**Kick-off: solar-powered tracked farm robot with an arm**

Organic vegetable growers can't find enough people to weed. They want a driverless machine that straddles a bed, carries row tools and water, and treats single plants with an arm. We plan 25 a year.

**Field**
- Flat beds with up to eleven rows, 160 mm apart. Path centres are 2.2 m apart and paths are 300 mm wide. Crops grow to 450 mm.
- Polytunnel doors are 2.7 m wide and 2.2 m high.
- Dry mass under 1,700 kg, for the growers' trailers.
- At least 1,000 litres of water, dosed row by row. With that and 150 kg of tools, mean ground pressure stays under 60 kPa.

**Work**
- 2.5 km/h. Loaded, it climbs 10 %, or on the level pulls tools that need 3 kN at 50 mm depth.
- Tools move 200 mm in height and 60 mm either way sideways.
- The arm carries 10 kg on an ISO 9409-1-50-4-M6 flange. With the machine standing still, it reaches the ground across all rows, up to 0.7 m ahead of the tracks. It holds its pose if power fails.

**Energy and safety**
- 48 V nominal. Eight hours at an average of 1,200 W. On a clear summer day, taken as five hours of full sun, at least 70 % of that comes from the sun.
- Outdoors and wet; electrics to IP54.
- People can stop it from either side. It also stops by itself when someone comes near, even if its computer hangs.

**Cost and shop**
- Works cost under €60,000.
- We are a farm-machinery shop that welds and machines. Plate and tube come from our inch-gauge stock. No tool for a single part may cost over €5,000, and no mill here takes a whole frame.

The designer's answer:

## What the bed and the door leave free

Eleven rows put the outer plants 800 mm from the centre line. The paths fix the tracks at x = ±1,100. A 230 mm track fits the 300 mm path and makes the machine 2,430 mm wide.

Loaded mass is about 1,500 + 1,169 (water) + 150 = 2,819 kg. The flat track is 1,176 mm long, so mean pressure is 27.7 kN / (2 × 1.176 × 0.23 m²) = 51 kPa.

I take rolling resistance in soft soil as a tenth of the weight, 2.8 kN. A 10 % slope brings the pull to 5.5 kN, and tools on the level bring it to 5.8 kN.

## Choices that shape the machine

| Question | Taken | Rejected, and why |
|---|---|---|
| Solar area | Two panels on the roof, two on folding wings | Four side by side: 4 × 1.038 = 4.15 m, too wide for the door. Two by two: 3.8 m long on 1.59 m tracks |
| Arm mount | Carriage on a cross rail | Fixed in the middle: the far corner is √(750² + 732² + 872²) = 1,363 mm from the shoulder even for a point 50 mm inside the outer row, beyond the arm's stretch |
| Arm source | Own castings round bought gears and motors | Complete bought arm: I expect it to take over half the cost aim |
| Track motor | Across the frame, behind the sprocket, by belt | In line outside: about 2.8 m wide. In line inside: its end reaches the outer row even without a cover |
| Watering | Gravity, with a flow meter on each valve | Pump: more power and another part to service |
| Straight guides | Bedded in 1 mm of resin | Milled seats: no mill takes the frame |

## Pull without slipping a track

A 10 N m motor drives through a 2:1 belt and a 30:1 wheel gearbox. After about a tenth is lost on the way, each sprocket gets 540 N m rated, and 1,100 N m peak. At its 174 mm pitch radius, two tracks pull 6.2 kN rated and 12.7 kN peak.

Driving forward, the front sprocket pulls on the upper run, so the taut run passes round the idler and loads it with 2 × 6.33 = 12.7 kN. The recoil spring's rate is about 264 N/mm and its preload is 48 mm, which also gives 12.7 kN. On nominal sizes the idler therefore just stays out at peak pull, and can still give way by 25 mm when a stone jams. The spring's tolerance isn't covered: its force must be measured, and the preload raised if it falls short.

## A tonne of water over an open gap

Two welded portals straddle the bed. They are closed boxes, and the front one also carries most of the cables. Three bearers and two side beams join them.

The tank puts about 65 % of its water, 7.4 kN, on the rear portal. The load is spread over ±0.9 m, and the tracks carry it at ±1.1 m. If the soil gives no sideways support, the moment at midspan is 3.7 × (1.1 − 0.45) = 2.4 kN m. The 150 × 90 mm box has a section modulus of about 72,000 mm³ at its underside, so the water adds 33 MPa.

The tank is welded from polypropylene sheet: 15 mm floor and walls, 8 mm top and baffles. Three long baffles and eight cross baffles tie the walls and damp the water. Moulding the tank would need a tool far over €5,000.

## Reaching every plant

The carriage travels 1,752 mm. At one end the tool stops 123 mm short of the outer row, and turning the base by 8° covers that. For the far edge of the patch, the wrist sits up to 852 mm ahead of the shoulder and 774 mm below it. That is 1,151 mm, against 613 + 572 = 1,185 mm of links.

Each joint has a 100:1 strain wave gear and a hollow shaft for cables. A spring-applied pin catches a toothed star, which is meant to slip between bronze washers before the gear is overloaded. I size its disc springs for a friction of 0.10, my estimate for washers that grease has reached. At full stretch, base and shoulder need 272 N m: a 970 N spring would slip at 223 N m and let the arm drop, while 1,420 N holds 2 × 0.10 × 1,420 N × 11.5 mm × 100 = 327 N m. The elbow needs 116 N m, and its 640 N spring holds 147. At a friction of 0.15, the large star slips at 4.9 N m, or 490 N m at the joint; the elbow slips at 220 N m.

| Axis | Needed | Available, rated |
|---|---|---|
| Base, shoulder | 10 × 9.81 × 1.35 = 132 N m, plus an estimated 140 for the links | 280 N m |
| Elbow | about 116 N m (estimate) | 134 N m |
| Wrists | about 27 N m (estimate) | 40 N m |
| Rail | 60 kg × (2 to speed up + 1 on a 10 % side slope) m/s² = 180 N | 540 N |
| Wing | about 180 N m from its own weight (estimate); wind still to be added | 450 N m |
| Tool lift | (150 + 100) kg × 9.81 = 2.5 kN | 4 kN |
| Tool shift | 0.2 kN on a 10 % side slope, tools lifted; side force in soil to be measured | 1.5 kN |

## When a tool catches a root

I size the lift for the tracks' peak pull, not just for 3 kN. With the tools lowered and 50 mm deep, each lower guide block carries 6.33 × 586 / 232 = 16 kN.

The tool bar shifts on two lines of rail, 150 mm apart, which take the draught as a couple. A single line would take it as a twist across a 20 mm rail. Four cheeks hold the bar. They are 72 mm deep over the saddles' rear edges, where stress is 12,660 × 396 / 4 / 8,280 = 151 MPa. If the bar's end catches, two cheeks take nearly all of it: about 303 MPa against a yield of 355, before the notch at the saddle's edge. Whether they must be thicker has to be worked out before release.

The right upright floats 1.5 mm either way, so that two guides nearly 1.9 m apart can't bind.

## Materials and processes at 25 a year

| Pieces | Material | Process, and what it asks |
|---|---|---|
| Track frames, portals | S355, mostly 4.76–19.05 mm | Laser, some bent, welded; flat plates and bent strips |
| Battery boxes, covers | DC01 sheet; box floors S355 | Laser and brake |
| Sprockets | 450 HB wear steel | Laser; flat teeth |
| Rollers, axles | C45 | Turned; axles ground at bearing seats |
| Seal sleeves | 420 stainless | Turned, hardened, ground |
| Tank | Polypropylene | Sawn and routed, hot-gas welded |
| Boom | 304 tube | Sawn, drilled |
| Cross rail | 6063-T6 | Extruded section, sawn, drilled |
| Joint housings, elbow | A356 | Sand-cast; seats machined |
| Arm tubes, collars | 6061-T6 | Sawn; turned; bonded |
| Joint caps | PA12 | Powder-printed, no mould |
| Lift beam, tool bar | S355 tube, 76.2 mm | Sawn, welded |

Tracks, wheel gearboxes, motors, guides, batteries, panels, actuators and most electronics are bought.

## Power, cables and stopping

Two 51.2 V, 100 Ah packs hold 10.24 kWh. Four 410 W panels give 4 × 0.41 × 5 = 8.2 kWh on a clear day.

Track cables run down the hollow front legs. The arm's power and bus cables pass through a 23-link chain, then from joint to joint through the hollow shafts. The water hose runs under the tank.

Stop buttons stand on the left rear and right front posts. Scanners stand on two opposite corners, each watching one end and one side. A separate safety controller trips the drives' safe-stop inputs, and opens both contactors after 0.5 s. It doesn't need the computer.

## Building and servicing it

1. Weld and coat the frame; fit tracks and batteries.
2. Fit boom, tank, cross rail and carriage.
3. Fit electrics and covers, then posts, roof and wings.
4. Bed the lift guides; fit lift and tool bar.
5. Add the arm from its foot outward, then scanners and cables; close the hatches.

Battery covers lift off after two latches. Hatches reach the track motors' plugs, and each joint's drive board lies under its cap.

## Check against the brief

| Target | Verdict |
|---|---|
| Eleven rows, 450 mm crop | Straddling met in height with the tool carrier raised: 503 mm under the carrier before tools are hung on it. Not shown in width: 1,676 mm between the front legs leaves 38 mm a side for leaves and steering. Fully lowered, it clears only 248 mm, so row tools at that depth suit young crops. Row work in a 450 mm crop is missed: the carrier would have to work at 450 mm and rise to 650, with longer tool legs, a lift reworked beside the tank for their greater leverage, and the shift actuator moved out from under the tank. Question to the buyer: may row tools stop at 248 mm, and the arm weed from then on? |
| Paths | Met: 230 mm track in a 300 mm path, on 2,200 mm centres |
| Door | Met with wings folded: 2,430 × 1,910 mm against 2,700 × 2,200 |
| Dry mass | Met by estimate: about 1,500 kg against 1,700; to be weighed |
| Water, row by row | Met: 1,169 litres against 1,000, eleven valves |
| Ground pressure | Met: mean 51 kPa against 60 |
| Speed | Met: 3.1 km/h against 2.5 |
| Slope, draught | 5.5 and 5.8 kN against 6.2; to be tested in soft soil |
| Tool travel | Met: 255 mm against 200, and ±75 mm against ±60 |
| Arm load, reach, flange | Flange and reach met; 10 kg at full stretch to be tested, since the links' weight is an estimate |
| Holding pose | To be tested; it depends on washer friction. Below 0.15 × 272 / 490 = 0.083, base or shoulder slips at full stretch, and the arm can drop on someone; the elbow slips below 0.15 × 116 / 220 = 0.079. The lowest friction measured must lie above both. Brake pins and gears must bear the slip torque at the highest: at 0.20 the large star slips at 6.5 N m, within the pins' 7, but the gears then see 650 N m at base and shoulder and 290 at the elbow, to be checked against their data sheets |
| 48 V, eight hours | 48 V met. Eight hours to be tested: 8.5 h without sun on the full nominal capacity, but 7.7 h if a tenth is held back, so it then needs some sun |
| Solar share | To be tested: 85 % before losses; heat, dirt and charging may take up to 18 % of the yield |
| IP54, stopping | Stopping by hand met: a button on each side. To be tested: dust and spray on the electrics, and stopping within the scanners' 4 m field with the computer hung |
| €60,000 | Not costed: parts and hours must be priced before release; laser-cut frames, sand castings, printed caps and the own arm serve it |
| Tooling, stock, mill | Inch gauges and resin beds meet two; tool prices not costed |

Weak spots, open where a check or question is named:
- The outer row has only 38 mm beside each front leg, where half a row's pitch is 80. Question to the buyer: how far do its leaves spread? If leaves and steering need more than 38 mm, the legs' inward bend must move out.
- The tank's middle lies 244 mm behind that of the tracks, so their rear ends press harder.
- Base and shoulder torque have only a few per cent in hand at full stretch, with the load's centre close to the tool face. The links may take 148 N m at most, so they must be weighed, and lightened if over.
- Watering slows as the tank empties.
- If the tool bar's end catches, one lower block may see an estimated 30 kN; its rating needs checking.
- The rotor encoder's pin layout must be checked against its data sheet before boards are ordered.

The model that follows still has the low lift, which waits for the buyer's answer. It can't be released until the brake washers' friction is measured, the gears' limits and the tool bar's cheeks are checked, and parts and hours are priced.

design.py (build123d, millimetres) builds the pieces and their assembly, and ends with product, the parts list, where each made piece names the folder of its shop programs. Part 1 of 6:

FILE: design.py
"""Roboton a solar-powered tracked tool carrier with a six-axis arm on a cross rail.

x runs across the machine (side +1 is the one with the screen), y to the rear, z up.
Frame pieces are drawn about their own middle plane, with heights taken from the floor.
"""

import math
from contextlib import contextmanager
from dataclasses import dataclass
from functools import cache, partial

from build123d import *


# ---------------------------------------------------------------- sizes

# Sheet and plate, in the inch gauges that the shop stocks
SHIM, SKIN, PANEL, SHEET, STRIP, PLATE, HEAVY, SLAB, THICK, BLOCK = 0.91, 1.9, 2.28, 2.66, 4.76, 6.35, 9.53, 12.7, 15.88, 19.05
TUBE, TUBE_WALL = 50.8, 3.18
PITCH = {3: 0.5, 4: 0.7, 5: 0.8, 6: 1, 8: 1.25, 10: 1.5, 12: 1.75, 20: 2.5}
CLEAR = {3: 3.4, 4: 4.5, 5: 5.5, 6: 6.6, 8: 9, 10: 11, 12: 13.5, 20: 22}
SINK = 2.24  # head of an ISO 10642 screw, in diameters
LEAD_IN, PRESS, SHAFT_FIT = 0.5, 0.012, 0.006  # bearings are so much tight in their N7 bores and on their ground k5 seats
KEYS = {16: (5, 2), 22: (6, 2.5), 35: (10, 3)}  # DIN 6885, by shaft: width, and height above it
SIDES = {1: "left", -1: "right"}  # as the machine drives
FOAM, FOAM_GAP = 3, 2  # foam seals are squeezed by a third
BED = 1  # guides and wing motors are lined up in a jig, on a bed of resin that takes up what welding has drawn
HATCH, HATCH_LAP = 100, 16  # hand holes for laying and plugging the cables, and their covers

# Rubber track 230 x 84 x 41
TRACK_X, TRACK_W, LINK_PITCH, LINKS, SPROCKET_TEETH = 1100, 230, 84, 41, 13
AXLE_Z, BELT_INSIDE_R, BELT_OUTSIDE_R = 205, 162, 186
SPROCKET_Y = -592
WHEELBASE = (LINKS - SPROCKET_TEETH) * LINK_PITCH / 2
IDLER_Y = SPROCKET_Y + WHEELBASE
GUIDE_LUG_X, GUIDE_LUG_W, GUIDE_LUG_H, TOOTH_R = 21, 16, 18, 179

# Track frame; x from the middle of the track
FRAME_GAP, FRAME_Z, FRAME_END_Y = 110, (80, 308), 664
FRAME_IN = FRAME_GAP / 2
FRAME_OUT = FRAME_IN + HEAVY
ROLLER_R, ROLLER_W, ROLLER_WAIST_R, ROLLER_WAIST_W = 55, 106, 34, 64
ROLLER_Z = AXLE_Z - BELT_INSIDE_R + ROLLER_R
LOWER_ROLLERS = [(y, ROLLER_Z) for y in (-385, -128, 121, 349)]
UPPER_ROLLER = (-40, AXLE_Z + BELT_INSIDE_R - ROLLER_R)
ROLLERS = [*LOWER_ROLLERS, UPPER_ROLLER]
WHEEL_BEARING, WHEEL_SEAL, SEAL_SLEEVE_L = (25, 52, 20.6), (32, 7), 9.5  # 3205: bore, outside, width; the seal's bore and width
WHEEL_END_PLAY = 0.2  # behind each outer ring, so that the axle's shoulders alone space a wheel's bearings
AXLE_END, AXLE_SEAT, AXLE_WASHER = 9, WHEEL_BEARING[0] + 0.3, (34, 3)  # each axle's ends lie in the plates
ROLLER_STACK = FRAME_GAP - SHIM  # it slides freely into the welded frame, and a shim then fills the gap
DECK_L, DECK_YS, BULKHEAD_Y, BULKHEAD_Z = 280, (-250, 170), -350, (160, 300)
STRINGER_W, STRINGER_Z, STRINGER_TAIL_Z = 50, (220, FRAME_Z[1]), 271
RECOIL, TAKE_UP = 25, 25  # the idler gives way so far, and is set so far either way
YOKE_GAP, YOKE_H, YOKE_Y, YOKE_BACK, YOKE_SCREW = 88, 74, 385, (25.4, 63.5), 18
FORK_Y, FORK_PLAY, IDLER_HUB_W, IDLER_HUB_R, IDLER_FLANGE_R, IDLER_BOLT_R = (340, 660), 0.5, 85, 32, 56, 46  # the hub runs 5.5 clear of the fork plates
SPRING_D, SPRING_WIRE, SPRING_COILS, SPRING_L, SPRING_PRELOAD = 98, BLOCK, 10, 290, 48  # 13 kN: the idler stays out at the peak pull
SPRING_Y, SPRING_WALL_H, ROD_D, ROD_L = -16, 100, 20, 500
SPANNER_WINDOWS, SPANNER_WINDOW_H = ((-64, -32), (258, 310)), 110  # at the tension rod's two nuts
MOTOR_BOX_X, MOTOR_BOX_Y, MOTOR_BOX_Z, MOTOR_BOX_R = 890, (-485, 5), (69, 340), 11
MOTOR_HATCH, MOTOR_SOCKETS = (76, 147), (-22, 22)

# Track drive: motor, 2:1 toothed belt, 30:1 wheel gearbox
GEARBOX_RATIO, HUB_R, HUB_BOLT_R, GEARBOX_BOLT_R, GEARBOX_PILOT_R = 30, 73, 100, 52, 35
PULLEY_PITCH, PULLEY_TEETH, PULLEY_X, PULLEY_W, DRIVE_BELT_W, DRIVE_SHAFT_D = 8, (24, 48), 73, 26, 20, 22
PULLEY_SCREW = 12  # length of the M6 set screw on each pulley's key
MOTOR_Y, MOTOR_W, MOTOR_L, MOTOR_BOLT, MOTOR_PILOT_R = SPROCKET_Y + 334.6, 130, 250, 51.3, 55  # for a 960 mm belt
MOTOR_PLATE_BOLTS = [(y, z) for y in (-82, 82) for z in (-52, 52)]
MOTOR_PLATE, MOTOR_BRAKE_L = (196, 136), 45
CASE_R, CASE_W, CASE_WALL_YS, COVER_R, CREASE_Y = 83, 38.1, (-138, 82), 102, 100  # the belt case's welded rim carries the gearbox's moment back into the frame
CASE_WALL_SCREW = 20
RIM_SCREWS = [(-CASE_R, 0), *((120 * k, z) for k in range(6) for z in (-CASE_R, CASE_R))]
CASE_SCREWS = [*((SPROCKET_Y + y, AXLE_Z + z) for y, z in RIM_SCREWS), (CASE_WALL_YS[1], AXLE_Z + CASE_WALL_SCREW)]
COVER_X = FRAME_OUT + CASE_W
COVER_TAIL_SCREW = (625, 255)
COVER_HOLES = [(193, 251), (430, 228), (539, 228), (507, 176), (424, 166), (365, 166), (275, 176), (169, 127)]
COVER_DRAINS = [(y + u, z - 6) for y, z in LOWER_ROLLERS[:3] for u in (-28, 28)]

# Portals: (x, z, radius) of the left half
BEAM_Z, DECK_Z, RAIL_BEAM_Z, SHOULDER_X, LEG_IN_X, LEG_OUT_X, HIP_Z = 685, 775, 915, 926, 935, 978, 655
FRONT_LEG_Y, REAR_LEG_Y = (-485, -320), (514, 664)
TRACK_FRAME_X = TRACK_X - FRAME_OUT
FRONT_INNER = [(0, BEAM_Z), (LEG_IN_X, BEAM_Z, 130), (LEG_IN_X, 480, 90), (838, 385, 90), (838, 295, 80), (MOTOR_BOX_X, 200)]
FRONT_OUTER = [(910, MOTOR_BOX_Z[1]), (910, 395, 50), (LEG_OUT_X, 462, 130), (LEG_OUT_X, HIP_Z, 60), (SHOULDER_X, DECK_Z)]
REAR_INNER = [(0, BEAM_Z), (LEG_IN_X, BEAM_Z, 130), (LEG_IN_X, 300, 80), (TRACK_FRAME_X, 160)]
REAR_SEAM_Z, PORTAL_HATCH_XS = 370, (200, 700)
REAR_OUTER = [(TRACK_FRAME_X, 250), (LEG_OUT_X, 325, 45), (LEG_OUT_X, HIP_Z, 60), (SHOULDER_X, DECK_Z)]
POST_X, POST_T, POST_W, POST_Z, POST_YS = 915, 25.4, 88.9, (705, 1680), (-388, 589)
POST_BOLTS = [(y, z) for y in (-24, 24) for z in (720, 760)]
POST_SLEEVE, BEAM_SLEEVE = (17.462, TUBE_WALL, 17.5), (15.875, TUBE_WALL, 16)  # tube, wall, hole; they keep bolts from crushing a hollow section
POST_TOP_BOLTS = [(y, 1655) for y in (-26, 26)]
BEARER_H, BEARER_XS, SIDE_X = 76.2, (-440, 0, 440), 908
BEARER_Y = (FRONT_LEG_Y[1] + REAR_LEG_Y[0]) / 2
SIDE_BEAM_Z = DECK_Z - 4 - BEARER_H  # leaves room for the tank straps
DUCT_XS, DUCT_Y, DUCT_Z, CORRIDOR_Z = (-760, -150, 280, 760), -395, 800, 1240  # cable ways up to the electrics
LEG_CABLE_Z, BOX_BOLTS = 590, [(y, z) for y in (-45, 45) for z in (545, 620)]

# Battery boxes
BOX_X, BOX_Y, BOX_Z, BOX_EAVE_Z, BOX_CORNER = (LEG_OUT_X, 1200), 653, (430, 650), 620, (1070, 570)
LATCH_Y, LATCH_Z = 468, 480
BOX_VENT, BOX_VENT_D = (30, 530), 6  # from the slanted wall's outer edge, and height
BOX_HOOK_X, BOX_HOOK_Y, BOX_HOOK_H, BOX_SEAL_W = 974, 315, 14, 10  # the cover hangs on the inner wall until it is lifted off
BATTERY, BATTERY_X = (180, 720, 165), 1090
BATTERY_FEET = [(x, y) for x in (-60, 60) for y in (-375, 375)]
BOX_LEADS = {"CAN": (5, -14.5), "plus": (10, -6), "minus": (10, 5), "scanner": (6, 14)}  # diameter, and place along the sealing grommet

# Safety scanners on two opposite corners; each watches one end and one side
SCANNER_AT, SCANNER_Z, SCANNER_D, SCANNER_H, SCANNER_BOLT_R = (1140, -712), 642, 95, 100, 34
SCANNER_LEG_X, SCANNER_FEED, SCANNER_FEED_D = (1008, 1062), (1035, 500), 12
SCANNER_LEG_SCREWS = [(x, z) for x in (1020, 1050) for z in (555, 605)]

# Tank, water and body
TANK_X, TANK_Y, TANK_TOP_Z, STRAP_YS = 900, (-315, 795), 1425, (-40, 270)  # about 1,200 L
TANK_WALL, TANK_SHEET = 15, 8  # floor and walls, whose seams carry under 2 MPa when it is full; top and baffles
BAY, CROSS_BAY = (2 * (TANK_X - TANK_WALL) + TANK_SHEET) / 4, (TANK_Y[1] - TANK_Y[0] - TANK_WALL) / 3  # between baffles
BAFFLE_HOLE_D = 100
CLEAT, CLEAT_AT = (384, 100), (219.5, REAR_LEG_Y[0] - 52)  # under the tank, between the bearers
FILLER, FILLER_R, FILLER_WALL, FILLER_TOP_Z, OUTLET = (450, -170), 63.5, 8, 1480, (-320, -255)
BOOM, BOOM_L, BOOM_Y, VALVES, VALVE_PITCH = 31.75, 1700, 430, 11, 160
BOOM_Z = DECK_Z - BEARER_H - BOOM / 2
VALVE_XS = [(k - VALVES // 2) * VALVE_PITCH for k in range(VALVES)]
BOOM_INLET_X, WEED_CAMERA_Y, BOOM_CLAMP_SCREW = -400, -200, 32
PIPE = {"1/4": (13.16, 1.337), "1/2": (20.96, 1.814), "3/4": (26.44, 1.814)}  # ISO 7-1 threads: diameter, pitch
BOOM_SOCKET_L, TANK_SOCKET_L, HOSE_Z = 12, 30, 705
VALVE_BOX, VALVE_BOX_Y, VALVE_BOX_SCREW = (60, 130, 32), 140, 75
DOCK_Z, DOCK_SCREW = 730, 55
RIDGE_Z, EAVE_Z = 1485, 1438
NOSE_Y, NOSE_X, NOSE_Z, WALL_Y, WALL_X, WALL_T = -638, 730, 1008, -462, 900, 3.04
NOSE_SCREWS = [(WALL_Y + 17, z) for z in (1040, 1225, 1410)]
WALL_SCREWS = [(x, WALL_Y + 26) for x in (-840, -420, 0, 420, 840)]
STAY_XS, STAY_FOOT, STAY_Y, STAY_TOP_Z = (-670, -370, 640), 34, -330, 1300  # they brace the wall on the portal
STAY_HOLES = [(20, -405), (20, -345)]
DIVIDER_X = 110  # it parts the gap between wall and tank into the fan's side and the exhaust's, and is a stay too
STAY_SCREWS = [(x + u, y) for x in (*STAY_XS, DIVIDER_X) for u, y in STAY_HOLES]
WALL_FLANGE, BAY_SEAL, BAY_SEAL_GAP = 28, (10, 6), 4
FAN_AT, VENT_AT, FAN_D, FAN_W = (785, 1345), (-785, 1105), 120, 148
INTAKE_AT, INTAKE_SLOT, INTAKE_SLOTS, INTAKE_PITCH = (375, 958), (8, 44), 35, 14  # fresh air comes in under the front cover's overhang, behind the chain
RIB_WINDOW_XS, RIB_WINDOW_W = range(-560, 41, 150), 130  # used air leaves under the lid, at the rear
MAIN_SWITCH_AT, MAIN_SWITCH_BOX = (-266, 1290), (150, 200, 110)  # on the right side, behind the front post
SWITCH_GLAND_U, SWITCH_GLAND = -63, (18, 90, 6)  # its cables come through the panel, between the post and the tank
MAIN_SWITCH_SCREWS = [(y, z) for y in (-40, 55) for z in (-80, 80)]
FAN_SCREWS = [(x, z) for x in (-62, 62) for z in (-65, 65)]
LAMP_Z, LAMP_SCREW = 1371, 32
SIDE_PANEL_Y, SIDE_PANEL_SCREWS, ROOF_SCREW_YS = (-432, 456), [(BEARER_Y + y, 750) for y in (-320, 0, 320)], (-400, 10, 420)
LID_Y, WHIP, LID_KNOB = (WALL_Y, TANK_Y[1] + 5), (590, -400), (850, 515)
LID_RISE, RIB_X, RIB_YS, RIB_FOOT = 2.5, 850, (TANK_Y[0], 130, 740), 20  # the lid laps the front cover, and its ribs stand on the tank
SKIRT_SCREW_Y, SKIRT_SCREW_S, SKIRT_S = 233, (22, 68), 118  # along the side; down the slope
SCREEN_Y, SCREEN_Z, SCREEN_BOX = 345, 1283, (390, 270, 56)
SCREEN_SCREWS = [(y, z) for y in (-168, 168) for z in (-92, 92)]
SCREEN_BOX_SCREWS = [(y, z) for y in (-150, 80) for z in (-122, 122)]
STOP_Z, STOP_SCREW = 1211, 26

# Electrics on the wall behind the front cover: x, z of the middle; width, height, depth
ELECTRICS = {
    "Arm controller": ([(-470, 1110)], (450, 168, 150)),
    "Computer": ([(-590, 1360)], (220, 150, 80)),
    "Safety controller": ([(-350, 1340)], (120, 100, 90)),
    "Track inverter": ([(120, 1115), (-100, 1115)], (170, 150, 70)),
    "Rail servo drive": ([(330, 1115)], (110, 150, 60)),
    "Solar charger": ([(570, 1110)], (240, 170, 100)),
    "Converter": ([(590, 1350)], (200, 100, 50)),
    "Contactor": ([(110, 1340), (220, 1340)], (60, 70, 70)),
    "Main fuse": ([(370, 1340)], (110, 50, 60)),
    "Fuse box": ([(775, 1110)], (70, 110, 45)),
    "Branch fuse box": ([(-790, 1350)], (70, 60, 45)),
}
VALVE_BOARD, VALVE_BOARD_AT, BOARD_T, SPACER_H = (170, 90), (-110, 1345), 1.6, 16
VALVE_BOARD_HOLES = [(x, y) for x in (-80, 0, 80) for y in (-40, 40)]
VALVE_SOCKETS = {"24 V": (68, 2), "valves": (48, 16), "flow meters": (20, 14), "CAN": (-25, 3), "tank level": (-40, 6), "tool": (-54, 4)}  # x, pins; no two take the same plug
SOCKET_PITCH, SOCKET_PEG_D, SOCKET_PEG_IN = 2.5, 1.7, 3.5  # Nano-Fit
GROMMETS, DUCT_D, LEG_DUCT_D, FEED_D = [(x, CORRIDOR_Z) for x in DUCT_XS], 50, 40, 36  # holes for grommets

# Roof and wings
SOLAR, SOLAR_FLANGE, SOLAR_CELLS, ROOF_Z, ROOF_GAP = (1038, 1910, 35), 35, (6, 11), 1771, 30
SOLAR_X = (SOLAR[0] + ROOF_GAP) / 2
END_BEAM_Y, MID_BEAM_YS = 930, (-510, 350)
ROOF_BOLT_X, ROOF_BOLT_Y, PANEL_SEAT = 300, 935, (120, 55)
ROOF_SIDE = [(-445, 1632), (-335, 1632), (-130, 1688), (330, 1688), (535, 1632), (645, 1632)]
ROOF_DUCTS, ROOF_DUCT_D = [(-820, 1738), (0, 1738), (700, 1695), (820, 1738)], 24  # cable ways out from between the side plates
HINGE_X, HINGE_Z, WING_ROOT, WING_TILT = 1118, 1806, 68, {1: -27.5, -1: 33}
WING_RANGE = (-35, 179.5)  # above level: from hanging down to folded on the roof
WING_TUBE_D, WING_TUBE_Y, WING_ARM_Y, WING_ARM_U, CHEEK_R = 57.15, (-523, 530), 490, (25, 1090), 43
WING_BOLT_U = SOLAR[0] / 2 - 15  # from the panel's middle
PIVOT_D, PIVOT_LUG_Y, MOTOR_LUG_Y, WING_MOTOR_R, WING_MOTOR_L, WING_BOLT_R, WING_SHAFT_D = 20, -526, 572, 62.5, 375, 52, 35
WING_MOTOR_BOLTS, PIVOT_CAP = 12, (32, 20)
MOTOR_LUG_DEPTH, MOTOR_LUG_FILLET = 140, 8  # its web carries the wing motor's torque: the root's foot below the axis, and the blend into the boss
PIVOT_BEARING, PIVOT_SPIGOT_D, PIVOT_PROUD = (PIVOT_D, 35, 16), 48, 1.5
ANTENNA_Y, ANTENNA_Z, ANTENNA_R, BRACKET_SCREW, CAMERA_Y = 1045, 1856, 62, (15, 942), 918
KNUCKLE_SCREW = 22

# Cross rail and carriage
RAIL_L, RAIL_H, RAIL_T, RAIL_Z, CHANNEL_H, CHANNEL_D = 2410, 137, 20, 848, 62, 12
RAIL_Y = FRONT_LEG_Y[0] - BED - RAIL_T
RAILS = {20: (20, 17.5, 6, 9.5, 8.5), 25: (23, 22, 7, 11, 9)}  # profile rails, by size: width, height, hole, counterbore and its depth
GUIDE_Z, GUIDE_L, GUIDE_H = 46, 2140, 30  # size 20 ball guides
GUIDE_SCREW_XS = [180 * k - 990 for k in range(12)]  # every third hole
RAIL_SCREW_XS, RAIL_END_HOLE_X = (-880, -540, -180, 180, 540, 880), 1170
CHANNEL_HOLES = [(1157, 8), (1180, -18)]
RACK_L, RACK_W, RACK_MODULE, PINION_TEETH, RAIL_RATIO = 2000, 15, 1.5, 28, 10
RACK_SCREW_XS = [250 * k - 875 for k in range(8)]
RACK_Z = -(CHANNEL_H - RACK_W) / 2
PINION_R = RACK_MODULE * PINION_TEETH / 2
PINION_Z = RACK_Z + RACK_W / 2 - RACK_MODULE + PINION_R
PINION_HUB, GUARD_SCREWS = (34, 12), [(-36, 8), (36, 8)]
BUFFER_L, BUFFER_SCREWS, RAIL_CAP_SCREW = 60, (16, 44), 50
SWITCH_X, SWITCH_SCREW, SWITCH_GAP = 1070, 14, 2.5  # set in from the rail's end, so that the slider covers it some 30 mm before the buffer
ARM_X, ARM_Z = 232, 872
ARM_FEED_Z, ARM_FEED_D = 25, 20  # the arm's cables pass the face plate so far above its axis
BLOCK_L, BLOCK_XS, BLOCK_BOLTS = 78, (-130, 180), [(x, z) for x in (-18, 18) for z in (-16, 16)]
SLIDER_X, SLIDER_H, FACE_X, FACE_Z, FACE_T = (-175, 235), 170, (-150, 190), (758, 990), 15.875
SLIDER_Y = RAIL_Y - GUIDE_H - SLAB
WEB_L, WEB_W, WEB_X, WEB_Z, WEB_SCREW_XS = 190, 66.675, 25, 77, (-50, 15, 80)  # the two webs between slider and face plate
ARM_Y = SLIDER_Y - WEB_W - FACE_T
GEARHEAD_W, GEARHEAD_BOLT = 62, 24
CHAIN_Y, CHAIN_W, CHAIN_H, CHAIN_PITCH, CHAIN_CHEEK, CHAIN_FOLD, CHAIN_PLAY = -581, 60, 48, 66.5, 4, 30, 3
CHAIN_FIXED_X, CHAIN_RUNS, CHAIN_END_L, CHAIN_SCREW = 0, (12, 6), 56, (40, 12)  # links in the lower and the upper run
CHAIN_FREE = (13, 14, 22, 23)  # the links that take up the slack as the carriage runs
CHAIN_TRAY_X, CHAIN_TRAY_SCREWS = (-190, 740), [(x, 735) for x in (-90, 295, 680)]
RAIL_RANGE = (-GUIDE_L / 2 - ARM_X - BLOCK_XS[0] + BLOCK_L / 2, GUIDE_L / 2 - ARM_X - BLOCK_XS[1] - BLOCK_L / 2)

# Tool lift and shift
LIFT_GUIDE_X, LIFT_GUIDE_L, LIFT_GUIDE_Z, LIFT_GUIDE_H, LIFT_RANGE = 943, 580, 548, 40, (-210, 45)  # size 25 ball guides
LIFT_BLOCK_L, LIFT_BLOCK_ZS = 84, (514, 746)  # the tracks' peak pull puts 16 kN on each lower block, and 30 on one if the bar's end catches
LIFT_GUIDE_SCREWS, LIFT_BLOCK_BOLTS = range(-270, 271, 60), [(x, z) for x in (-17.5, 17.5) for z in (-17.5, 17.5)]
GUIDE_BAR_W = 38.1  # flat bar on the back of each rear leg, which takes the rail's screws
LIFT_PLATE_Y = REAR_LEG_Y[1] + SLAB + BED + LIFT_GUIDE_H
UPRIGHT_EDGE, UPRIGHT_RIB_Z = 32, 716  # the uprights pass 10 inside the tracks, which wander 3.5
FLOAT, FLOAT_BUSH = 1.5, (12, 18.5, 4.5)  # the right upright floats sideways on bushes: barrel, flange and its thickness
LIFT_BEAM, LIFT_BEAM_L, LIFT_BEAM_Z = 76.2, 1800, 512
LIFT_BEAM_Y = LIFT_PLATE_Y + SLAB + LIFT_BEAM / 2
RAM_X, RAM_Y, RAM_Z, RAM_EYE_W, RAM_PIN = 964, 758, (673, 1490), 24, 12
MAST_Y, MAST_Z, MAST_HOLES = 728, (782, 1515), [(646, 819), (646, 865)]
TOOL_BAR_L, TOOL_BAR_Y, SHIFT_GUIDE_X, SHIFT, SHIFT_RAM_Z, SHIFT_EYE_W = 1720, 1054, 620, 75, 585, 44
SHIFT_RAM_X = (140, SHIFT_GUIDE_X)
SHIFT_GUIDE_YS, SHIFT_BED_Y = (832, 982), (725, 995)  # two lines of rail take the tools' draught as a couple
SHORT_GUIDE_L, SHORT_GUIDE_SCREWS, BLOCK_PAIR = 430, range(-180, 181, 60), (-44, 44)  # two blocks on each short rail
SADDLE, SADDLE_T, SADDLE_CHEEK_X, CHEEK_RIM = (190, 194), 15, 82, 12
CHEEK_CROWN = (60, 30)  # length and rise: a cheek is deepest over the saddle's rear edge, where the tools' draught bends it most
SHIFT_RAM_Y = LIFT_BEAM_Y + LIFT_BEAM / 2 + 15


@dataclass(frozen=True)
class JointSize:
    """One size of arm joint. z runs from the output face to the cap; the side boss points along x."""

    name: str
    radius: float
    length: float
    boss_z: float
    boss_x: float
    boss_r: float
    seat_r: float  # the bore that takes the next piece's spigot
    spigot: float
    seat_screws: tuple  # count, size, length
    gear: int  # catalogue size of the strain wave gear
    gear_z: tuple  # output face, front and back of the flange, end
    gear_r: tuple  # output, body, flange
    gear_screws: tuple  # count, size, length, circle's radius
    output_screws: tuple
    motor_r: tuple  # shaft, air gap, stator
    motor_z: tuple
    web_z: float
    board_r: float
    cap_h: float
    cap_screws: tuple
    torque: tuple  # rated, peak
    speed: int
    grams: tuple  # gear, motor
    brake_spring: tuple  # thickness, free height, force as fitted


LARGE = JointSize("large", 74, 164, 94, 93, 68, 60, 14, (8, 5, 16), 32, (8, 12, 26, 66), (45, 56.5, 69), (10, 5, 25, 62.5), (8, 8, 20, 34), (16, 33, 52), (78, 108), 115, 48, 26, (6, 4, 50, 55), (280, 330), 120, (2500, 1270), (1, 1.9, 1420))
MEDIUM = JointSize("medium", 58, 122, 66, 70, 54, 47, 10, (8, 4, 12), 25, (7, 11, 22, 49), (33, 43, 53.5), (8, 4, 20, 48), (6, 6, 16, 24), (14, 26, 40), (61, 83), 87, 48, 23, (3, 3, 35, 46.5), (134, 150), 180, (1200, 635), (0.7, 1.65, 640))
SMALL = JointSize("small", 44, 103, 60, 60, 41, 35, 10, (6, 4, 12), 17, (6, 10, 18, 38), (24, 31.5, 39.5), (6, 3, 16, 35.5), (6, 4, 12, 16), (12.5, 18.5, 29), (52, 65), 69, 33, 21, (3, 3, 35, 32.5), (40, 55), 180, (500, 200), (0.5, 1.3, 220))
JOINT_RATIO, JOINT_GAP, RIM, WEB_T, CORE_STOCK = 100, 1, 6.5, 9, 3
RING_T, RING_LAP = 1.5, 2  # the rubber rings over the spigots' screws
RIM_SLANT, CAP_SLANT, CAP_WALL, CAP_ROUND = 20, 13, 2.5, 13  # rim and cap fall away from the side boss
ROTOR_BEARING, ROTOR_END_R, ROTOR_BORE_R, CABLE_TUBE_R, CABLE_TUBE_WALL, WINDOW_D = (20, 32, 7), 9, 7.145, 6.35, 0.9, 12  # 6804; a 9/16 inch bore
ROTOR_SEAT_R = (ROTOR_BEARING[1] - PRESS) / 2
TUBE_SEAT_Z, TUBE_BUSH_L, RING_HUB_R, RING_H, RING_SCREW_Z = 1.5, 9.5, 10, 10, 6.5
STAR_R, STAR_ROOT_R, WASHER_D, BRAKE_SEAT_D, BRAKE_FLATS = 20, 15, 28, 17.95, 16.5
STAR_T, STAR_SHEET, WASHER_T, WASHER_SHEET = 2.9, 3.04, 1.4, 1.52  # ground on both faces, from these sheets
BRAKE_RESERVE = 0.35  # each disc spring sits so far from flat; at a friction of 0.15 the stars slip at 4.9, 2.2 and 0.75 N m
CIRCLIP, CIRCLIP_GROOVE = 1.2, (17, 1.3)  # DIN 471 18
BRAKE_Z, ROTOR_RING_Z, OUTPUT_RING_Z, SOLENOID_AT = 1, 9.5, 20, (28, 100)  # heights above the web
ROTOR_RING_H, CODE_TRACK_R, CODE_LINES = 3, 13.8, 512  # the rotor's ring is read by light, so that the output's is the only magnet at the board
STAR_Z = BRAKE_Z + WASHER_T
BRAKE_SPRING_Z = STAR_Z + STAR_T + WASHER_T
SOLENOID_SCREWS = [(0, -10), (0, 10)]
BOARD_POST_ANGLE, BOARD_BORE_R, BUS_SOCKET_ANGLES, BUS_NOTCH_D, LEAD_ANGLE = 30, 8, {"boss": 0, "tube": 122}, 6, 225
DRIVE_BOARDS = {MEDIUM: (39.5, 13, 10), SMALL: (28, 9.2, 4)}  # radius and pitch of the motor leads; pins of the bus sockets
FOOT_H, FOOT_R, FOOT_BOLT_R, FOOT_SEAT_Z, FOOT_POCKET_D = 40, 95, 85, 10, 22  # four M8 on a 170 circle, two 8 mm dowels
UPPER_ARM, FOREARM, UPPER_TUBE_D, FORE_TUBE_D, COLLAR_L, COLLAR_LAP = 613, 572, 101.6, 82.55, 36, 30
ELBOW_Z, ELBOW_R, ELBOW_WALL = 67, 57, 7
TOOL_FLANGE_H, CHANGER_H, CHANGER_R = 24, 14, 49
SHOULDER_ANGLE, FOREARM_ANGLE = 20.5, -57  # above level
CONDUIT_D, CONDUIT_OFF, CONDUIT_START = 24, 32, (-115, -25)  # its middle above a tube's skin; where it leaves the face plate

# Finishes
BLACK, GREY, TEAL, ARM_GREY, ARM_BLUE = "#25272b paint", "#8f9596 paint", "#55686c plastic", "#77777c paint", "#9fd0ea plastic"
TRACK_GREY, BRIGHT, DARK = "#3c3e44 paint", "aluminium", "#1e1f22 plastic"
STEEL, THIN_STEEL, ALLOY, STAINLESS = "structural steel S355", "steel DC01", "aluminium 6061-T6", "stainless steel 304"

X, Y, Z = Vector(1, 0, 0), Vector(0, 1, 0), Vector(0, 0, 1)

# ---------------------------------------------------------------- drawing helpers

PIECES = {}  # name: its entry in the product
HOLES = {}  # name: the holes that are drilled, as the jig takes them
NUTS = {}  # name: the nuts that are set in it or welded on, as (make_ function, join, plane, points)
drawing = []  # the piece in hand


def piece(name, **entry):
    """Names a make_ function's piece and enters it in the product."""

    def register(build):
        @cache
        def make():
            HOLES[name], NUTS[name] = [], []
            drawing.append(name)
            shape = build()
            drawing.pop()
            return shape

        make.piece = name
        PIECES[name] = entry
        return make

    return register


def made(name, material, finish, **words):
    return piece(name, folder=name.lower().replace(" ", "_"), material=material, finish=finish, **words)


def bought(name, item, finish, grams, material="steel", **words):
    return piece(name, bought=item, finish=finish, material=material, grams=grams, **words)


def side_view(x=0):
    """Sketch plane with y across and z up; it extrudes toward +x."""
    return Plane.YZ.offset(x)


def front_view(y=0):
    """Sketch plane with x across and z up; it extrudes toward -y."""
    return Plane.XZ.offset(-y)


def top_view(z=0):
    return Plane.XY.offset(z)


def mid(span):
    return (span[0] + span[1]) / 2


def extent(span):
    return span[1] - span[0]


def polar(radius, angle):
    return radius * math.cos(math.radians(angle)), radius * math.sin(math.radians(angle))


def ring(count, radius, start=0):
    return [polar(radius, start + 360 * k / count) for k in range(count)]


def shifted(points, u=0, v=0):
    return [(p[0] + u, p[1] + v, *p[2:]) for p in points]


def flipped(points):
    """The other half of a symmetric outline, in the order that carries on round it."""
    return [(-p[0], *p[1:]) for p in reversed(points) if p[0]]


def outline(points, plane=Plane.XY):
    """A face through corners (u, v) or rounded corners (u, v, radius)."""
    corners, stops = [Vector(p[0], p[1]) for p in points], []
    for k, corner in enumerate(corners):
        back, on = ((corners[(k + step) % len(corners)] - corner).normalized() for step in (-1, 1))
        radius, half = points[k][2] if len(points[k]) > 2 else 0, math.radians(back.get_angle(on)) / 2
        reach = radius / math.tan(half)
        crown = corner + (back + on).normalized() * (radius / math.sin(half) - radius) if radius else None
        stops.append((corner + back * reach, crown, corner + on * reach))
    edges = []
    for (start, crown, end), following in zip(stops, stops[1:] + stops[:1]):
        if crown is not None:
            edges.append(Edge.make_three_point_arc(start, crown, end))
        if (following[0] - end).length > 1e-6:
            edges.append(Edge.make_line(end, following[0]))
    face = Face(Wire(edges))
    return plane * (face if face.normal_at().Z > 0 else -face)


def bent(points, thickness, plane=Plane.XY, inside=None):
    """The section of a bent sheet. The points follow one face, the metal lies to their left,
    and a corner is bent at the radius `inside`, or one thickness, unless it gives its own on that face."""
    corners = [Vector(p[0], p[1]) for p in points]
    lefts = [Z.cross(b - a).normalized() for a, b in zip(corners, corners[1:])]
    near, far = [], []
    for point, corner, before, after in zip(points, corners, lefts[:1] + lefts, lefts + lefts[-1:]):
        other, turn = corner + (before + after) * (thickness / (1 + before.dot(after))), before.cross(after).Z
        radius = point[2] if len(point) > 2 else (inside or thickness) + thickness * (turn > 0)
        bends = abs(turn) > 1e-6
        near.append((corner.X, corner.Y, radius * bends))
        far.append((other.X, other.Y, (radius - math.copysign(thickness, turn)) * bends))
    return outline(near + far[::-1], plane)


def turned(points):
    """A half section (radius, z) to revolve about Z."""
    return outline(points, Plane.XZ)


def block(x, y, z, mode=Mode.ADD):
    """A box between two values of each of x, y and z."""
    with Locations((mid(x), mid(y), mid(z))):
        Box(abs(extent(x)), abs(extent(y)), abs(extent(z)), mode=mode)


def pegs(plane, points, d, length, mode=Mode.ADD):
    """Round bosses that stand on the plane, or with a negative length go into it."""
    with Locations(*(plane.location * Pos(u, v, length / 2) for u, v, *_ in points)):
        Cylinder(d / 2, abs(length), mode=mode)


def cut(plane, points, d, depth):
    """Round holes into the plane that come with the outline: laser-cut, printed or bought."""
    pegs(plane, points, d, -depth, Mode.SUBTRACT)


def note_holes(plane, points, **sizes):
    HOLES[drawing[-1]] += [dict(at=plane.from_local_coords(p[:2]), along=-plane.z_dir, **sizes) for p in points]


def drill(plane, points, d, depth, sink=0, ream=False):
    """Drilled through holes, countersunk for a screw of size `sink`."""
    cut(plane, points, d, depth)
    if sink:
        mouth = sink * SINK / 2 + LEAD_IN
        with Locations(*(plane.location * Pos(*p, LEAD_IN) for p in points)):
            Cone(d / 2, mouth, mouth - d / 2, align=(Align.CENTER, Align.CENTER, Align.MAX), mode=Mode.SUBTRACT)
    note_holes(plane, points, d=d, depth=depth, sink=sink * SINK, ream=ream)


def pilot(plane, points, d, depth):
    """Blind holes that end in the drill's point."""
    point = 0.3 * d
    with Locations(*(plane.location * Pos(*p) for p in points)):
        add(Solid.revolve(turned([(0, 0), (d / 2, 0), (d / 2, -depth), (0, -depth - point)]), 360, Axis.Z), mode=Mode.SUBTRACT)


def tap(plane, points, size, depth, blind=False, pitch=None):
    """Tapped holes, drawn at the major diameter."""
    pitch, entry = pitch or PITCH[size], PIECES[drawing[-1]]
    cut(plane, points, size, depth)
    if "bought" in entry:
        thread(plane, points, size, -depth, pitch, male=False)
        return
    if blind:
        pilot(plane, points, size - pitch, depth + 2 * pitch)
    note_holes(plane, points, d=size - pitch, depth=depth, tap=size, pitch=pitch, blind=blind)


def rivet_nuts(plane, points, size, wall):
    """Holes for rivet nuts, where a wall is too thin for a thread."""
    drill(plane, points, RIVET_NUT[size][0], wall)
    NUTS[drawing[-1]].append((make_rivet_nut[size], "crimp", plane, points))


def weld_nuts(plane, points, wall):
    """M8 holes with a nut welded on behind each."""
    drill(plane, points, CLEAR[8], wall)
    NUTS[drawing[-1]].append((make_weld_nut, "weld", Plane(plane.offset(-wall).location * Rot(180, 0, 0)), [(u, -v) for u, v in points]))


def thread(plane, points, size, length, pitch=None, male=True):
    """Lists threads of a bought piece."""
    PIECES[drawing[-1]].setdefault("threads", []).extend(
        {"male": male, "d": size, "pitch": pitch or PITCH[size], "from": plane.from_local_coords((u, v, 0)), "to": plane.from_local_coords((u, v, length))} for u, v in points
    )


def stud(plane, size, length, pitch=None):
    """A bought piece's own threaded stud, standing on the plane."""
    pegs(plane, CENTRE, size, length)
    thread(plane, CENTRE, size, length, pitch)


def facing(point, way, across=None):
    """A plane at a point that looks along `way`."""
    return Plane(origin=point, z_dir=way, x_dir=across)


def forward(y, x=0, z=0):
    return facing((x, y, z), -Y, X)


def rearward(y, x=0, z=0, across=X):
    return facing((x, y, z), Y, across)


def box_section(width, height, wall, plane):
    """A hollow section with the usual corner radius of one and a half walls."""
    with BuildSketch(plane) as section:
        RectangleRounded(width, height, 1.5 * wall)
        RectangleRounded(width - 2 * wall, height - 2 * wall, 0.5 * wall, mode=Mode.SUBTRACT)
    return section.sketch


def rectangle(u, v, plane=Plane.XY, radius=0):
    return outline([(u[0], v[0], radius), (u[1], v[0], radius), (u[1], v[1], radius), (u[0], v[1], radius)], plane)


def span(width, centre=0):
    return centre - width / 2, centre + width / 2


def sleeve(bore, outside, length, start=0):
    with BuildPart() as part:
        revolve(turned([(bore / 2, start), (outside / 2, start), (outside / 2, start + length), (bore / 2, start + length)]), Axis.Z)
    return part.part


CENTRE = [(0, 0)]

# ---------------------------------------------------------------- standard parts

CAP, BUTTON, SUNK, GRUB = "ISO4762", "ISO7380", "ISO10642", "ISO4026"
SCREW_NAMES = {CAP: "Cap screw", BUTTON: "Button screw", SUNK: "Countersunk screw", GRUB: "Set screw"}
HEAD_D = {CAP: {3: 5.5, 4: 7, 5: 8.5, 6: 10, 8: 13, 10: 16, 12: 18}, BUTTON: {3: 5.7, 4: 7.6, 5: 9.5, 6: 10.5, 8: 14, 10: 17.5}}
LOCK_NUT = {8: (13, 6.8, 9.5), 20: (30, 18, 24)}  # across flats, height of the hexagon and in all
RIVET_NUT = {4: (6, 8), 5: (7, 9), 6: (9, 11), 8: (11, 13)}  # hole, length once set
KEY = {3: 2.5, 4: 3, 5: 4, 6: 5, 8: 6, 10: 8, 12: 10}


def hexagon(across_flats, z=0):
    return outline(ring(6, across_flats / math.sqrt(3)), top_view(z))


@cache
def screw(standard, size, length):
    """The make_ function of a standard screw. All go in with thread lock; the low heads up to M8 are stainless, the others zinc flake coated."""
    stainless = standard in (BUTTON, SUNK) and size <= 8
    grade = "A2" if stainless else "45H" if standard == GRUB else "10.9"

    @piece(f"{SCREW_NAMES[standard]} M{size}x{length} {grade} thread lock", bought=f"{standard} M{size}x{length}", finish="stainless steel" if stainless else "zinc steel")
    def make_screw():
        r, tip = size / 2, min(0.12 * size, 0.6)
        shank = [(0, -length), (r - tip, -length), (r, tip - length)]
        with BuildPart() as part:
            if standard == SUNK:
                top, head = 0, [(r, r - SINK * r), (SINK * r, 0)]
            elif standard == GRUB:
                top, head = 0, [(r, 0)]
            elif standard == CAP:
                top, rim = size, HEAD_D[CAP][size] / 2
                head = [(r, 0), (rim, 0), (rim, 0.9 * top), (rim - 0.1 * top, top)]
            else:
                top, rim = 0.55 * size, HEAD_D[BUTTON][size] / 2
                head = [(r, 0), (rim, 0), (rim, 0.15 * top), (0.9 * rim, 0.4 * top), (0.4 * rim, top)]
            revolve(turned([*shank, *head, (0, top)]), Axis.Z)
            extrude(hexagon(KEY[size] * {CAP: 1, GRUB: 0.6}.get(standard, 0.7), top), -0.4 * size, mode=Mode.SUBTRACT)
        return part.part

    return make_screw


@cache
def lock_nut(size):
    @piece(f"Lock nut M{size}", bought=f"ISO7040 M{size}")
    def make_lock_nut():
        flats, low, high = LOCK_NUT[size]
        with BuildPart() as part:
            extrude(hexagon(flats), low)
            revolve(turned([(0, low), (0.47 * flats, low), (0.4 * flats, high), (0, high)]), Axis.Z)
            cut(top_view(high), CENTRE, size, high)
        return part.part

    return make_lock_nut


def nut(size):
    flats, height, _ = LOCK_NUT[size]
    with BuildPart() as part:
        extrude(hexagon(flats), height)
        cut(top_view(height), CENTRE, size, height)
    return part.part


make_weld_nut = piece("Weld nut M8", bought="ISO4032 M8", finish="steel")(partial(nut, 8))
make_rod_nut = piece(f"Nut M{ROD_D}", bought=f"ISO4032 M{ROD_D}")(partial(nut, ROD_D))


def rivet_nut(size):
    """Its flush head and the bulge behind the wall are left off"""
    hole, length = RIVET_NUT[size]
    with BuildPart() as part:
        pegs(Plane.XY, CENTRE, hole, -length)
        tap(Plane.XY, CENTRE, size, length)
    return part.part


make_rivet_nut = {size: bought(f"Rivet nut M{size}", f"knurled rivet nut M{size} with flush head", "zinc steel", size * size / 16)(partial(rivet_nut, size)) for size in RIVET_NUT}


def bearing(number, bore, outside, width, parting, item=None, **words):
    """The make_ functions of a sealed ball bearing's two rings."""
    rings = {"inner": (bore, parting), "outer": (parting + 0.1, outside)}
    return [piece(f"Bearing {number} {name} ring", bought=item or f"BEARING {number}", **words)(partial(sleeve, *sizes, width)) for name, sizes in rings.items()]


make_3205_inner_ring, make_3205_outer_ring = bearing(3205, *WHEEL_BEARING, 35, "double-row ball bearing 3205-2RS, 25 x 52 x 20.6", finish="steel", material="bearing steel 100Cr6", grams=90)
make_6804_inner_ring, make_6804_outer_ring = bearing(6804, *ROTOR_BEARING, 23.8)


def resin_bed(name, grams):
    return bought(name, "steel-filled epoxy levelling resin", "#4b4d52 plastic", grams, "resin")


HATCH_SCREWS = ring(4, (HATCH + HATCH_LAP) / 2)


def hand_hole(plane, wall):
    extrude(rectangle(span(HATCH), span(HATCH), plane, 15), -wall, mode=Mode.SUBTRACT)
    tap(plane, HATCH_SCREWS, 6, wall)


@made("Hatch", THIN_STEEL, BLACK)
def make_hatch():
    with BuildPart() as part:
        extrude(rectangle(span(HATCH + 2 * HATCH_LAP), span(HATCH + 2 * HATCH_LAP), radius=12), SKIN)
        cut(top_view(SKIN), HATCH_SCREWS, CLEAR[6], SKIN)
    return part.part


def socket_pegs(pins, middle=0):
    """Along a board's edge: the pegs of a right-angle socket, which from four pins on has two rows."""
    return span(SOCKET_PITCH * (pins // (1 + (pins > 3)) - 1), middle)


@bought("Board spacer", f"hexagon spacer M3 x {SPACER_H}, male and female", "brass", 3, "brass")
def make_board_spacer():
    with BuildPart() as part:
        extrude(hexagon(5), SPACER_H)
        stud(facing((0, 0, 0), -Z), 3, 5)
        tap(top_view(SPACER_H), CENTRE, 3, 8)
    return part.part


# ---------------------------------------------------------------- track units

PITCH_R = SPROCKET_TEETH * LINK_PITCH / (2 * math.pi)


def along_track(distance, radius):
    """A plane on the track, `distance` along its pitch line from the top of the sprocket, forward and down; it looks outward."""
    arc = math.pi * PITCH_R
    rear, distance = divmod(distance % (LINKS * LINK_PITCH), arc + WHEELBASE)
    angle = math.pi * rear + min(distance, arc) / PITCH_R
    y = WHEELBASE - max(distance - arc, 0) if rear else max(distance - arc, 0)
    out = Vector(0, -math.sin(angle), math.cos(angle))
    return facing(Vector(0, y, 0) + out * radius, out, X)


@bought("Rubber track", f"rubber track {TRACK_W} x {LINK_PITCH} x {LINKS} with steel cords and links", "#2e2f33 rubber", 52000, "rubber NR")
def make_rubber_track():
    lug = [(10, -22), (48, -22), (66, -32), (115, -32), (115, 24), (70, 24), (52, 34), (10, 34)]
    crown = [(17, -13), (50, -13), (68, -23), (109, -23), (109, 15), (68, 15), (50, 25), (17, 25)]
    root, top = BELT_OUTSIDE_R - 4, AXLE_Z - BELT_OUTSIDE_R + 4
    treads = {s: Solid.make_loft([outline([(s * u, v) for u, v in points], top_view(z)).outer_wire() for points, z in ((lug, 0), (crown, top))]) for s in SIDES}
    guide = Solid.extrude(outline([(-20, 3), (20, 3), (9, -GUIDE_LUG_H), (-9, -GUIDE_LUG_H)], side_view(-GUIDE_LUG_W / 2)), X * GUIDE_LUG_W)
    with BuildPart() as part:
        for radius, mode in ((BELT_OUTSIDE_R, Mode.ADD), (BELT_INSIDE_R, Mode.SUBTRACT)):
            extrude(rectangle((-radius, WHEELBASE + radius), span(2 * radius), side_view(), radius), TRACK_W / 2, both=True, mode=mode)
        add([along_track((k + 0.25 * s) * LINK_PITCH, root).location * treads[s] for k in range(LINKS) for s in SIDES])
        add([along_track((k + 0.5) * LINK_PITCH, BELT_INSIDE_R).location * Pos(s * GUIDE_LUG_X, 0) * guide for k in range(LINKS) for s in SIDES])
        with Locations(*(along_track(k * LINK_PITCH, BELT_INSIDE_R + 7) for k in range(LINKS))):
            Box(BLOCK + 5, 46, 24, mode=Mode.SUBTRACT)  # pockets for the sprocket's teeth
        extrude(rectangle((-AXLE_Z, WHEELBASE + AXLE_Z), (-AXLE_Z - 10, -AXLE_Z), side_view()), TRACK_W, both=True, mode=Mode.SUBTRACT)
    return part.part


def track_plate(front):
    """A side plate of the track frame behind the corners `front`, with the motor's window and an open seat for each roller's axle."""
    low, high = FRAME_Z
    lug_y, lug_z = UPPER_ROLLER
    rear = [(375, low, 30), (FRAME_END_Y, 150, 10), (FRAME_END_Y, 280, 10), (330, high, 30)]
    lug = [(lug_y + 70, high, 10), (lug_y + 35, lug_z + 22, 10), (lug_y - 35, lug_z + 22, 10), (lug_y - 70, high, 10)]
    face = side_view(HEAVY / 2)
    extrude(outline(rear + lug + front, side_view()), HEAVY / 2, both=True)
    extrude(rectangle(span(MOTOR_W + 12, MOTOR_Y), span(MOTOR_W + 4, AXLE_Z), face, 5), -HEAVY, mode=Mode.SUBTRACT)
    cut(face, ROLLERS, AXLE_SEAT, HEAVY)
    for y, z in ROLLERS:
        block(span(HEAVY), span(AXLE_SEAT, y), (z, z + math.copysign(40, z - AXLE_Z)), Mode.SUBTRACT)
    return face

@made("Outer track plate", STEEL, TRACK_GREY)
def make_outer_track_plate():
    nose = FRAME_Z[1] - AXLE_Z
    with BuildPart() as part:
        face = track_plate([(SPROCKET_Y - nose, AXLE_Z + nose, nose), (SPROCKET_Y - nose, AXLE_Z - nose, nose), (-500, AXLE_Z - nose, 30), (-440, FRAME_Z[0], 30)])
        cut(face, [(SPROCKET_Y, AXLE_Z)], 2 * GEARBOX_PILOT_R + 0.4, HEAVY)
        cut(face, shifted(ring(8, GEARBOX_BOLT_R), SPROCKET_Y, AXLE_Z), CLEAR[10], HEAVY)
        for window in SPANNER_WINDOWS:
            extrude(rectangle(window, span(SPANNER_WINDOW_H, AXLE_Z), face, 12), -HEAVY, mode=Mode.SUBTRACT)
        tap(face, [COVER_TAIL_SCREW], 6, HEAVY)
        tap(face, shifted(MOTOR_PLATE_BOLTS, MOTOR_Y, AXLE_Z), 8, HEAVY)
    return part.part


@made("Inner track plate", STEEL, TRACK_GREY)
def make_inner_track_plate():
    front, (low, high) = MOTOR_BOX_Y[0], MOTOR_BOX_Z
    with BuildPart() as part:
        track_plate([(-130, FRAME_Z[1], 10), (-150, high, 10), (front, high, 3), (front, low, 3), (-420, low, 20), (-400, FRAME_Z[0], 20)])
    return part.part


@made("Track deck", STEEL, TRACK_GREY)
def make_track_deck():
    with BuildPart() as part:
        extrude(rectangle(span(FRAME_GAP), span(DECK_L)), PLATE)
    return part.part


@made("Track bulkhead", STEEL, TRACK_GREY)
def make_track_bulkhead():
    with BuildPart() as part:
        extrude(rectangle(span(FRAME_GAP), BULKHEAD_Z, front_view()), SLAB / 2, both=True)
    return part.part


@made("Spring wall", STEEL, TRACK_GREY)
def make_spring_wall():
    with BuildPart() as part:
        extrude(rectangle(span(FRAME_GAP), span(SPRING_WALL_H), front_view()), BLOCK)
        cut(front_view(-BLOCK), CENTRE, CLEAR[ROD_D], BLOCK)
    return part.part


@made("Fork plate", STEEL, TRACK_GREY)
def make_fork_plate():
    """One over and one under the idler's yoke: they guide it, and tie and stiffen the side plates' ends"""
    foremost, (front, back) = IDLER_Y - TAKE_UP - RECOIL, FORK_Y
    wheel, hub = BLOCK / 2 + 4, 31
    half = [(FRAME_IN, front), (FRAME_IN, back), (hub, back, 5), (hub, foremost - IDLER_FLANGE_R, 8), (wheel, foremost - IDLER_FLANGE_R - 30, 8), (wheel, foremost - BELT_INSIDE_R, 6)]
    with BuildPart() as part:
        extrude(outline(half + flipped(half)), HEAVY / 2, both=True)
    return part.part


STRINGER_Y = (MOTOR_BOX_Y[1], REAR_LEG_Y[0])


@made("Stringer web", STEEL, TRACK_GREY)
def make_stringer_web():
    (front, back), (low, high) = STRINGER_Y, STRINGER_Z
    with BuildPart() as part:
        extrude(outline([(front, low), (back, low), (back, STRINGER_TAIL_Z), (front, high)], side_view()), STRIP / 2, both=True)
    return part.part


@made("Stringer flange", STEEL, TRACK_GREY)
def make_stringer_flange():
    with BuildPart() as part:
        extrude(rectangle(span(STRINGER_W - STRIP), span(extent(STRINGER_Y))), -STRIP)
    return part.part


MOTOR_FEED = (mid(FRONT_LEG_Y), 286)


def motor_box(side):
    """The channel that closes the track motor in and carries the front leg; x from its inner face."""
    depth, (low, high) = side * (TRACK_FRAME_X - MOTOR_BOX_X), MOTOR_BOX_Z
    with BuildPart() as part:
        extrude(bent([(depth, high), (0, high), (0, low), (depth, low)][::side], PLATE, front_view(MOTOR_BOX_Y[1]), MOTOR_BOX_R), extent(MOTOR_BOX_Y))
        face = side_view(PLATE)
        drill(facing((0, 0, 0), -X * side, Y), [(y, -side * z) for y, z in ROLLERS if y < MOTOR_BOX_Y[1]], 18, PLATE)  # to reach the rollers' screws
        cut(face, [MOTOR_FEED], FEED_D, 2 * PLATE)  # motor cable
    return part.part


make_left_motor_box = made("Left motor box", STEEL, TRACK_GREY)(partial(motor_box, 1))
make_right_motor_box = made("Right motor box", STEEL, TRACK_GREY)(partial(motor_box, -1))


def motor_box_end(hatch):
    depth, low, high = TRACK_FRAME_X - MOTOR_BOX_X, MOTOR_BOX_Z[0] + PLATE, MOTOR_BOX_Z[1] - PLATE
    with BuildPart() as part:
        extrude(outline([(PLATE, low, MOTOR_BOX_R + 0.5), (depth, low), (depth, high), (PLATE, high, MOTOR_BOX_R + 0.5)], front_view()), PLATE / 2, both=True)
        if hatch:
            hand_hole(forward(-PLATE / 2, *MOTOR_HATCH), PLATE)
    return part.part


make_motor_box_end = made("Motor box end", STEEL, TRACK_GREY)(partial(motor_box_end, False))
make_motor_box_back = made("Motor box back", STEEL, TRACK_GREY)(partial(motor_box_end, True))


GEARBOX = f"planetary gearbox {GEARBOX_RATIO}:1, wheel drive 1500 N m with taper roller bearings and face seals"


@bought("Wheel gearbox case", GEARBOX, BLACK, 12000)
def make_wheel_gearbox_case():
    with BuildPart() as part:
        revolve(turned([(15, -30), (50, -30), (50, 31), (92, 31), (92, FRAME_IN), (GEARBOX_PILOT_R, FRAME_IN), (GEARBOX_PILOT_R, FRAME_OUT - LEAD_IN), (GEARBOX_PILOT_R - LEAD_IN, FRAME_OUT), (15, FRAME_OUT)]), Axis.Z)
        tap(top_view(FRAME_IN), ring(8, GEARBOX_BOLT_R), 10, 18)
    return part.part


@bought("Wheel gearbox hub", GEARBOX, BLACK, 17000)
def make_wheel_gearbox_hub():
    seat, nose = BLOCK / 2, -62
    with BuildPart() as part:
        revolve(turned([(0, nose), (HUB_R - 9, nose), (HUB_R - 9, nose + 3), (HUB_R, nose + 3, 3), (HUB_R, seat), (114, seat), (114, 30.9), (50.05, 30.9), (50.05, -30.1), (15, -30.1), (15, -45), (0, -45)]), Axis.Z)
        tap(facing((0, 0, seat), -Z, X), ring(8, HUB_BOLT_R, 22.5), 10, 19)
        cut(facing((0, 0, nose), -Z, X), ring(4, 38, 45), 16, 3)  # oil plugs
    return part.part


def keyed_shaft(d, start, end, mode=Mode.ADD, play=0):
    """A shaft along z with its parallel key toward +x; subtracted, the bore and keyway for it."""
    width, height = KEYS[d]
    pegs(top_view(start), CENTRE, d + play, end - start, mode)
    block((0, d / 2 + height + 5 * play), span(width + play), (start, end), mode)


def on_key(d, z, length):
    """The plane of the head of a set screw whose tip bears on a shaft's key."""
    return facing((d / 2 + KEYS[d][1] + length, 0, z), X, Z)


@bought("Wheel gearbox input", GEARBOX, "steel", 900)
def make_wheel_gearbox_input():
    with BuildPart() as part:
        pegs(top_view(-44.9), CENTRE, 29.9, PULLEY_X + 44.9)
        keyed_shaft(DRIVE_SHAFT_D, PULLEY_X, 97)
    return part.part


@made("Sprocket", "wear steel 450 HB", BLACK)
def make_sprocket():
    tooth = outline([(BELT_INSIDE_R - 4, -21), (TOOTH_R, -9, 4), (TOOTH_R, 9, 4), (BELT_INSIDE_R - 4, 21)])
    with BuildPart() as part:
        with BuildSketch():
            Circle(BELT_INSIDE_R)
            with PolarLocations(0, SPROCKET_TEETH):
                add(tooth)
        extrude(amount=BLOCK / 2, both=True)
        cut(top_view(BLOCK / 2), CENTRE, 2 * HUB_R + 0.6, BLOCK)
        drill(top_view(BLOCK / 2), ring(8, HUB_BOLT_R, 22.5), CLEAR[10], BLOCK)
    return part.part


TRACK_MOTOR = "brushless motor 48 V 3 kW 3000 rpm 10 N m with encoder and spring brake 20 N m"
MOTOR_BOLTS = [(u, v) for u in (-MOTOR_BOLT, MOTOR_BOLT) for v in (-MOTOR_BOLT, MOTOR_BOLT)]
MOTOR_TAIL = 60 - MOTOR_L - MOTOR_BRAKE_L
MOTOR_PLUG = (44, MOTOR_TAIL - 13)  # the mouths of its two angled sockets, which look at the hatch


@bought("Track motor", TRACK_MOTOR, BLACK, 11000)
def make_track_motor():
    with BuildPart() as part:
        extrude(rectangle(span(MOTOR_W), span(MOTOR_W), radius=12), 60 - MOTOR_L)
        pegs(top_view(60 - MOTOR_L), CENTRE, MOTOR_W - 14, -MOTOR_BRAKE_L)  # brake and encoder
        for y in MOTOR_SOCKETS:
            block(span(28), span(28, y), span(26, MOTOR_PLUG[1]))
            pegs(side_view(), [(y, MOTOR_PLUG[1])], 23, MOTOR_PLUG[0])
        pegs(Plane.XY, CENTRE, 2 * MOTOR_PILOT_R, 3.5)
        cut(top_view(3.5), CENTRE, 30, 25)
        cut(top_view(-20), CENTRE, 80, 150)
        tap(Plane.XY, MOTOR_BOLTS, 8, 16)
    return part.part


@bought("Track motor rotor", TRACK_MOTOR, "steel", 4500)
def make_track_motor_rotor():
    shoulder = PULLEY_X - FRAME_OUT
    with BuildPart() as part:
        revolve(turned([(0, -169.9), (39.5, -169.9), (39.5, -20.1), (14.95, -20.1), (14.95, shoulder), (0, shoulder)]), Axis.Z)
        keyed_shaft(DRIVE_SHAFT_D, shoulder, shoulder + PULLEY_W - 1)
    return part.part


@made("Motor plate", STEEL, "zinc steel")
def make_motor_plate():
    face = top_view(PLATE)
    with BuildPart() as part:
        with BuildSketch():
            RectangleRounded(*MOTOR_PLATE, 6)
            Circle(MOTOR_PILOT_R + 0.2, mode=Mode.SUBTRACT)
            with Locations(*MOTOR_PLATE_BOLTS):
                SlotCenterToCenter(6, CLEAR[8], mode=Mode.SUBTRACT)  # the belt is tensioned in these
        extrude(amount=PLATE)
        drill(face, MOTOR_BOLTS, CLEAR[8], PLATE, sink=8)
    return part.part


def pulley_r(teeth):
    """Over the teeth of an HTD pulley."""
    return teeth * PULLEY_PITCH / (2 * math.pi) - 0.7


PULLEY_SEAT = on_key(DRIVE_SHAFT_D, PULLEY_W / 2, PULLEY_SCREW)


def pulley(teeth):
    flange, radius = (PULLEY_W - DRIVE_BELT_W) / 2 - 1, pulley_r(teeth)
    with BuildPart() as part:
        pegs(Plane.XY, CENTRE, 2 * radius, PULLEY_W)
        cut(top_view(PULLEY_W), ring(teeth, radius - 0.9), 5, PULLEY_W)
        if teeth == PULLEY_TEETH[0]:
            for z in (0, PULLEY_W - flange):
                pegs(top_view(z), CENTRE, 2 * radius + 6, flange)
        keyed_shaft(DRIVE_SHAFT_D, 0, PULLEY_W, Mode.SUBTRACT, play=0.02)
        pegs(PULLEY_SEAT, CENTRE, 7, radius, Mode.SUBTRACT)
        tap(PULLEY_SEAT, CENTRE, 6, PULLEY_SCREW)
    return part.part


make_motor_pulley = bought("Motor pulley", "toothed pulley HTD 8M, 24 teeth, keyed bore 22", "blackened steel", 480)(partial(pulley, PULLEY_TEETH[0]))
make_gearbox_pulley = bought("Gearbox pulley", "toothed pulley HTD 8M, 48 teeth, keyed bore 22", "blackened steel", 2000)(partial(pulley, PULLEY_TEETH[1]))
